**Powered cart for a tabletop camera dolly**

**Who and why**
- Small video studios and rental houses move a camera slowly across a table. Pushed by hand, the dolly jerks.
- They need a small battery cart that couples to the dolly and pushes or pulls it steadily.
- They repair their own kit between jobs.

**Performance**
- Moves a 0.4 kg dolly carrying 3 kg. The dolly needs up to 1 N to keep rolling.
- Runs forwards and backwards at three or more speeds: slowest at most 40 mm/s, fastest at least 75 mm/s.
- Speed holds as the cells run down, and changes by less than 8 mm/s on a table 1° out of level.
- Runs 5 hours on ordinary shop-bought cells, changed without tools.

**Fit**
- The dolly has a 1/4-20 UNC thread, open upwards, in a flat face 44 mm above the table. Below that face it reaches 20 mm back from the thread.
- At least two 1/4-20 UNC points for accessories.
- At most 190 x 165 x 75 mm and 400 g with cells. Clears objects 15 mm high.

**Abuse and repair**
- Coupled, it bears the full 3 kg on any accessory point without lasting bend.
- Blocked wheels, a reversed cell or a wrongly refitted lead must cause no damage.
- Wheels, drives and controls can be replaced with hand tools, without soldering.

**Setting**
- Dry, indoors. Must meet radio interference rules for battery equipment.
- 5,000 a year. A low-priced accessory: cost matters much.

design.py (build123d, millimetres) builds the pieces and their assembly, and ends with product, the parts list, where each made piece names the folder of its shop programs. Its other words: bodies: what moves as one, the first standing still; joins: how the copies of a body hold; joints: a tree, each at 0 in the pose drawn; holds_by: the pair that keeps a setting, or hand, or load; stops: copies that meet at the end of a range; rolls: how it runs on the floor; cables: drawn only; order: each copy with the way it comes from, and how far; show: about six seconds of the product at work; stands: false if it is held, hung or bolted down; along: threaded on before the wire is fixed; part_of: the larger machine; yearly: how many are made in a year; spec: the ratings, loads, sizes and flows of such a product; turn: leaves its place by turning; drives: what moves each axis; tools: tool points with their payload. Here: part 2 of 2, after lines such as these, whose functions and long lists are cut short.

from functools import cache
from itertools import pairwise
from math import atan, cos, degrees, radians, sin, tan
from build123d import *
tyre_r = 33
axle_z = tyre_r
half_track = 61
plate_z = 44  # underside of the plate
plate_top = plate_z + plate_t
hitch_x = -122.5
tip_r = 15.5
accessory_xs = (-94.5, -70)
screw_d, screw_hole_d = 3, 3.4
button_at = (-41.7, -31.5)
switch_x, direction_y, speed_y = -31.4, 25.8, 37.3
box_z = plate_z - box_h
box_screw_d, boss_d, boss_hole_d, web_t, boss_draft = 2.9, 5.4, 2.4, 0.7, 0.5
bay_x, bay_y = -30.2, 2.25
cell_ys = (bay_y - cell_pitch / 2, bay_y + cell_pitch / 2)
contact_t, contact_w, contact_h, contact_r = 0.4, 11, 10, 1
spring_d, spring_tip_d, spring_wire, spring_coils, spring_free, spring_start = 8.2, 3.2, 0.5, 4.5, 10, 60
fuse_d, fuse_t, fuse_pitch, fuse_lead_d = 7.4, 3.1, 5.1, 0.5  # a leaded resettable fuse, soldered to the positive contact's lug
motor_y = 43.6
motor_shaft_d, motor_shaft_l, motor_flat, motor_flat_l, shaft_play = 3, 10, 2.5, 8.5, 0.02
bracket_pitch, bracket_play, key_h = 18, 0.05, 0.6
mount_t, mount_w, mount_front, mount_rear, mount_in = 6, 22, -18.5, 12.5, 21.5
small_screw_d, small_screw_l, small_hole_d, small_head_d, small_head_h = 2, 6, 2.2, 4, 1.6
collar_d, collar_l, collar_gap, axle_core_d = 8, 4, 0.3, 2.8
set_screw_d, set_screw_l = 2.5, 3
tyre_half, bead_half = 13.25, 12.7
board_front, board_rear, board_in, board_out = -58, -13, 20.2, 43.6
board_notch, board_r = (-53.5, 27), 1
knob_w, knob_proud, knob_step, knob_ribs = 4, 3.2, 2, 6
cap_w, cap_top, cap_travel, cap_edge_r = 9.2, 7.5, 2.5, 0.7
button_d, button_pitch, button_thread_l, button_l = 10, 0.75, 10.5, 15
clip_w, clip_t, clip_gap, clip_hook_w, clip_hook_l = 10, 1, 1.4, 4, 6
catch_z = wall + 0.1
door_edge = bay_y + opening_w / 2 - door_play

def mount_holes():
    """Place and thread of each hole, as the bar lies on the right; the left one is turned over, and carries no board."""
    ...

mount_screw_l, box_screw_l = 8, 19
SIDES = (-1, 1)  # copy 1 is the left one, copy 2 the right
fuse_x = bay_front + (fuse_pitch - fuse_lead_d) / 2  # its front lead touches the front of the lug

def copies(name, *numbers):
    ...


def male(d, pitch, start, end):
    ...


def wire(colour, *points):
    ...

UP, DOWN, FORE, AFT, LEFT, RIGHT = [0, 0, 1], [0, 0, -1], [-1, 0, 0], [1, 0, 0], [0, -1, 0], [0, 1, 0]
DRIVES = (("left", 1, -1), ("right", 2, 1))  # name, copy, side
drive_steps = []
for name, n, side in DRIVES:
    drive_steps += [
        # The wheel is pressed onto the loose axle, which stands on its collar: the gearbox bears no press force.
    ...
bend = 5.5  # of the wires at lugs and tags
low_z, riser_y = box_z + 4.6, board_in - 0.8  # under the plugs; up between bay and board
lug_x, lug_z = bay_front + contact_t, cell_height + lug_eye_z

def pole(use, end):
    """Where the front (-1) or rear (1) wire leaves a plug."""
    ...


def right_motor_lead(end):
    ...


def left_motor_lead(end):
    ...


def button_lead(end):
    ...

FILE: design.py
def cell_lead(end, end_x, lug_y):
    """The loop lies in the front corner of the box, under the board; over the bay the wires keep clear of the fuse."""
    x, y, z = pole("cells", end)
    turn_y, rise_x, top = board_out - 2 + end, board_notch[0] + 3 - end, lug_z + 1 + end
    return [((x, y, z), DOWN), ((x, y + 4.7, low_z), RIGHT), ((x - 5.5 - end, turn_y, low_z), FORE), ((-51, turn_y, low_z), FORE), ((-57 - end, 35.5, low_z), LEFT),
            ((rise_x, 25, low_z), LEFT), ((rise_x, riser_y, z + 1), UP), ((rise_x, riser_y, top - 4.3), UP),
            *[((rise_x + 1.5, over + bend, top), LEFT) for over in reversed(cell_ys) if over >= lug_y], ((end_x, lug_y, lug_z), FORE)]


cables = [
    wire("red", *cell_lead(-1, fuse_x + (fuse_pitch + fuse_lead_d) / 2, cell_ys[1])), wire("black", *cell_lead(1, lug_x, cell_ys[0])),
    *[wire("red", *button_lead(end)) for end in SIDES],
    *[wire(colour, *lead(end)) for lead in (right_motor_lead, left_motor_lead) for colour, end in (("black", -1), ("red", 1))],
]

MOTOR = "N20 DC gear motor, metal gears 380:1, 3 V 42 rpm, 0.8 A and 0.27 N m stalled, 3 mm D shaft"
WHEEL = "hobby wheel 66 x 26.5 with rubber tyre, for a 5.4 x 3.7 double-flat shaft"
CONTACTS = f"slide-in contact set {contact_w} x {contact_h}, nickel-plated, with clinched conical springs of {spring_free} mm free length"
DIRECTION_SWITCH = "slide switch 2P3T, centre off, 1 A 30 V"
SPEED_SWITCH = "slide switch 2P3T, 1 A 30 V"
POWER_SWITCH = "square latching push switch DS-428, 1.5 A"
YELLOW = "#ffd500 plastic"
SOCKETS = [*copies("Socket", 1, 2), "Supply socket-1", "Button socket-1"]
PLUGS = [*copies("Plug", 1, 2), "Supply plug-1", "Button plug-1"]
PITCHES = {small_screw_d: 0.4, set_screw_d: 0.45, screw_d: 0.5}
stall_torque = 0.18  # N m at a wheel, on the top step

product = {
    "name": "Motorized camera dolly cart",
    "yearly": 5000,
    "pieces": {
        "Plate": {"folder": "plate", "material": "aluminium 5052-H32", "finish": "#2b2b2e anodised aluminium"},
        "Box": {"folder": "box", "material": "ABS", "finish": "black plastic"},
        "Battery door": {"folder": "door", "material": "ABS", "finish": "black plastic"},
        "Motor mount": {"folder": "motor_mount", "material": "aluminium 6061-T6", "finish": "aluminium", "threads": [
            {"male": False, "d": d, "pitch": PITCHES[d], "from": [*at, mount_t / 2], "to": [*at, -mount_t / 2]} for at, d in mount_holes()]},
        "Axle": {"folder": "axle", "material": "brass C360", "finish": "brass", "threads": [
            {"male": False, "d": set_screw_d, "pitch": PITCHES[set_screw_d], "from": [collar_d / 2, 0, collar_l / 2], "to": [motor_shaft_d / 2, 0, collar_l / 2]}]},
        "Board": {"folder": "board", "material": "FR4", "finish": "green"},
        "Rim": {"bought": WHEEL, "material": "ABS", "finish": YELLOW, "grams": 18.5},
        "Tyre": {"bought": WHEEL, "material": "rubber NR", "finish": "black rubber", "grams": 18.5},
        "Gearbox": {"bought": MOTOR, "material": "brass", "finish": "brass", "grams": 4},
        "Motor": {"bought": MOTOR, "material": "steel", "finish": "zinc steel", "grams": 4.7},
        "Motor end cap": {"bought": MOTOR, "material": "PA6", "finish": "black plastic", "grams": 0.3},
        "Output shaft": {"bought": MOTOR, "material": "steel", "finish": "steel", "grams": 0.8},
        "Motor bracket": {"bought": f"N20 gearmotor bracket, holes {bracket_pitch} apart", "material": "ABS", "finish": "white plastic", "grams": 0.9},
        "Capacitor": {"bought": "ceramic disc capacitor 100 nF 50 V", "finish": "#d08a3a plastic", "grams": 0.1},
        "Terminal plate": {"bought": CONTACTS, "material": "steel", "finish": "nickel", "grams": 0.4},
        "Spring plate": {"bought": CONTACTS, "material": "steel", "finish": "nickel", "grams": 0.4},
        "Bridge plate": {"bought": CONTACTS, "material": "steel", "finish": "nickel", "grams": 0.8},
        "Cell spring": {"bought": CONTACTS, "material": "spring steel", "finish": "nickel", "grams": 0.1},
        "Fuse": {"bought": "resettable fuse with radial leads, 0.3 A hold, 0.6 A trip", "finish": YELLOW, "grams": 0.3},
        "Cell": {"bought": "CELL AA", "grams": 23},
        "Direction switch": {"bought": DIRECTION_SWITCH, "material": "steel", "finish": "blackened steel", "grams": 1.2},
        "Direction knob": {"bought": DIRECTION_SWITCH, "material": "acetal (POM)", "finish": "black plastic", "grams": 0.4},
        "Speed switch": {"bought": SPEED_SWITCH, "material": "steel", "finish": "blackened steel", "grams": 1.2},
        "Speed knob": {"bought": SPEED_SWITCH, "material": "acetal (POM)", "finish": "black plastic", "grams": 0.4},
        "Power switch": {"bought": POWER_SWITCH, "material": "PA6", "finish": "black plastic", "grams": 2.4, "threads": male(button_d, button_pitch, 1, button_thread_l)},
        "Power button": {"bought": POWER_SWITCH, "material": "ABS", "finish": "#e8242c plastic", "grams": 0.6},
        "Switch nut": {"bought": f"ISO4035 M{button_d}x{button_pitch}"},
        "Socket": {"bought": "JST PH socket B2B-PH-K, 2 A", "material": "PA6", "finish": "white plastic", "grams": 0.2},
        "Plug": {"bought": "JST PH plug PHR-2, 2 A", "material": "PA6", "finish": "white plastic", "grams": 0.1},
        "Supply socket": {"bought": "JST PH socket B4B-PH-K, 2 A", "material": "PA6", "finish": "white plastic", "grams": 0.3},
        "Supply plug": {"bought": "JST PH plug PHR-4, 2 A", "material": "PA6", "finish": "white plastic", "grams": 0.2},
        "Button socket": {"bought": "JST PH socket B3B-PH-K, 2 A", "material": "PA6", "finish": "white plastic", "grams": 0.25},
        "Button plug": {"bought": "JST PH plug PHR-3, 2 A", "material": "PA6", "finish": "white plastic", "grams": 0.15},
        "Cable clip": {"bought": f"self-adhesive nylon cable clip {clip_w} x {clip_w}", "material": "PA6", "finish": "white plastic", "grams": 0.2},
        "Mount screw": {"bought": f"countersunk cross-recess screw ISO 7046 M3 x {mount_screw_l} with locking patch", "material": "steel", "finish": "blackened steel", "grams": 0.45,
                        "threads": male(screw_d, PITCHES[screw_d], 1.5, mount_screw_l)},
        "Box screw": {"bought": f"countersunk cross-recess tapping screw ISO 7050 ST{box_screw_d} x {box_screw_l}", "material": "steel", "finish": "blackened steel", "grams": 0.75,
                      "threads": male(box_screw_d, -1.1, 1.5, box_screw_l)},
        "Bracket screw": {"bought": f"ISO7045 M{small_screw_d}x{small_screw_l}"},
        "Board screw": {"bought": f"ISO7045 M{small_screw_d}x{small_screw_l}"},
        "Set screw": {"bought": f"ISO4026 M{set_screw_d}x{set_screw_l}"},  # with a locking patch that is not drawn
    },
    "bodies": {"frame": [], **{f"{name} wheel": [f"{part}-{n}" for part in ("Output shaft", "Axle", "Set screw", "Rim", "Tyre")] for name, n, _ in DRIVES},
               "direction knob": ["Direction knob-1"], "speed knob": ["Speed knob-1"], "power button": ["Power button-1"]},
    "joins": [
        *[[f"{a}-{n}", f"{b}-{n}", how] for n in (1, 2) for a, b, how in (("Rim", "Axle", "press"), ("Capacitor", "Motor end cap", "solder"))],
        ["Battery door-1", "Box-1", "snap"],
        *[[plate, "Box-1", "press"] for plate in ("Terminal plate-1", "Spring plate-1", "Bridge plate-1")],
        ["Fuse-1", "Terminal plate-1", "solder"],
        *[[part, "Board-1", "solder"] for part in ("Direction switch-1", "Speed switch-1", *SOCKETS)],
        *[[*pair, "press"] for pair in zip(PLUGS, SOCKETS)],
        *[[clip, "Plate-1", "glue"] for clip in copies("Cable clip", 1, 2)],
    ],
    "joints": [
        *[{"name": f"{name} wheel", "type": "hinge", "on": "frame", "moves": f"{name} wheel", "at": [0, side * motor_y, axle_z], "axis": LEFT} for name, _, side in DRIVES],
        {"name": "direction", "type": "slide", "on": "frame", "moves": "direction knob", "at": [switch_x, direction_y, plate_z], "axis": AFT,
         "range": [0, 2 * knob_step], "holds_by": ["Direction knob-1", "Direction switch-1"]},
        {"name": "speed", "type": "slide", "on": "frame", "moves": "speed knob", "at": [switch_x, speed_y, plate_z], "axis": FORE,
         "range": [0, 2 * knob_step], "holds_by": ["Speed knob-1", "Speed switch-1"]},
        {"name": "power", "type": "slide", "on": "frame", "moves": "power button", "at": [*button_at, plate_top], "axis": DOWN,
         "range": [0, cap_travel], "holds_by": ["Power button-1", "Power switch-1"]},
    ],
    "stops": [{"joint": joint, "at": at, "between": pair} for joint, travel, pair in (
        ("direction", 2 * knob_step, ["Direction knob-1", "Direction switch-1"]), ("speed", 2 * knob_step, ["Speed knob-1", "Speed switch-1"]),
        ("power", cap_travel, ["Power button-1", "Power switch-1"])) for at in (0, travel)],
    # Each gearmotor has 3.75 ohms, takes 0.05 A idle, and gives 0.36 N m an ampere and 52 mm/s a volt.
    # A loaded dolly asks 0.017 N m of each wheel, and runs at 33, 59 or 88 mm/s; the slow step stalls at 0.078 N m.
    "drives": [{"joint": f"{name} wheel", "by": [f"Gearbox-{n}", f"Output shaft-{n}"], "rated": 0.035, "peak": stall_torque, "speed": 166} for name, n, _ in DRIVES],
    # The 3 kg ride on the dolly and are towed through this hole; they do not hang from it
    "tools": [{"on": "Plate-1", "at": [hitch_x, 0, plate_z], "payload_kg": 3}],
    "rolls": {"along": FORE, "wheels": [[f"{name} wheel", f"Tyre-{n}"] for name, n, _ in DRIVES]},
    "cables": cables,
    "order": [
        *drive_steps,
        {"group": "board", "steps": [
            {"put": ["Board-1"]},
            {"put": SOCKETS, "from": DOWN, "travel": 10},
            {"put": ["Direction switch-1", "Direction knob-1"], "from": UP, "travel": 10},
            {"put": ["Speed switch-1", "Speed knob-1"], "from": UP, "travel": 20}]},
        # The fuse is soldered to the positive lug, and the cells' lead to the fuse and the other lug, while the box is open and empty.
        {"group": "box", "steps": [
            {"put": ["Box-1"]},
            *[{"put": parts, "from": DOWN, "travel": 25} for parts in (["Terminal plate-1"], ["Spring plate-1", "Cell spring-1"], ["Bridge plate-1", "Cell spring-2"])],
            {"put": ["Fuse-1"], "from": UP, "travel": 10}]},
        {"put": ["Plate-1"]},
        # The button's lead is soldered on beforehand; its plug passes the hole and the nut.
        {"put": ["Power switch-1", "Power button-1"], "from": UP, "travel": 25},
        {"put": ["Switch nut-1"], "from": DOWN, "travel": 20},
        {"put": ["@left drive"], "from": DOWN, "travel": 25},
        {"put": copies("Mount screw", 1, 2), "from": UP, "travel": 20},
        {"put": ["@right drive"], "from": DOWN, "travel": 25},
        {"put": copies("Mount screw", 3, 4), "from": UP, "travel": 20},
        {"put": ["@board"], "from": DOWN, "travel": 25},
        {"put": copies("Board screw", 1, 2), "from": DOWN, "travel": 20},
        {"put": copies("Cable clip", 1, 2), "from": DOWN, "travel": 20},
        {"put": [*copies("Plug", 1, 2), "Button plug-1"], "from": DOWN, "travel": 15},
        # With the plate upside down, the open box lies on the tongue while the cells' plug goes in; it then passes between the wheels.
        {"put": ["Supply plug-1"], "from": DOWN, "travel": 15},
        {"put": ["@box"], "from": DOWN, "travel": 45},
        {"put": copies("Box screw", 1, 2, 3, 4), "from": UP, "travel": 25},
        {"put": copies("Cell", 1, 2), "from": DOWN, "travel": 40},
        {"put": ["Battery door-1"], "turn": {"at": [bay_x, door_edge, box_z + catch_z], "axis": AFT, "angle": 22}, "path": [[0, -4, -1.6], [0, 0, -30]]},
    ],
    "show": [
        {"move": {"power": cap_travel}, "seconds": 0.4},
        {"move": {"roll": 210}, "seconds": 2.2, "steady": True},
        {"move": {"direction": knob_step}, "seconds": 0.3},
        {"move": {"speed": 2 * knob_step}, "seconds": 0.3},
        {"move": {"direction": 2 * knob_step}, "seconds": 0.3},
        {"move": {"roll": 0}, "seconds": 3.1, "steady": True},
        {"move": {"power": 0}, "seconds": 0.3},
    ],
    # The dolly that the tongue is screwed to holds it level; uncoupled, the cart rests on the tongue's tip.
    "stands": False,
    "part_of": "tabletop camera dolly",
    "spec": {
        "size": [tyre_r + tip_r - hitch_x, 2 * (half_track + tyre_half), 2 * tyre_r],
        "grams": 351,
        "volts": 3,
        "watts": 0.6,
        "mates": [["Plate-1", "1/4-20"]],
        # The whole 3 kg on the rear accessory hole, and each wheel held against its motor
        "loads": [{"on": "Plate-1", "newtons": 30, "way": DOWN, "at": [accessory_xs[1], 0, plate_top]},
                  *[{"joint": f"{name} wheel", "newton_metres": stall_torque} for name, _, _ in DRIVES]],
    },
}
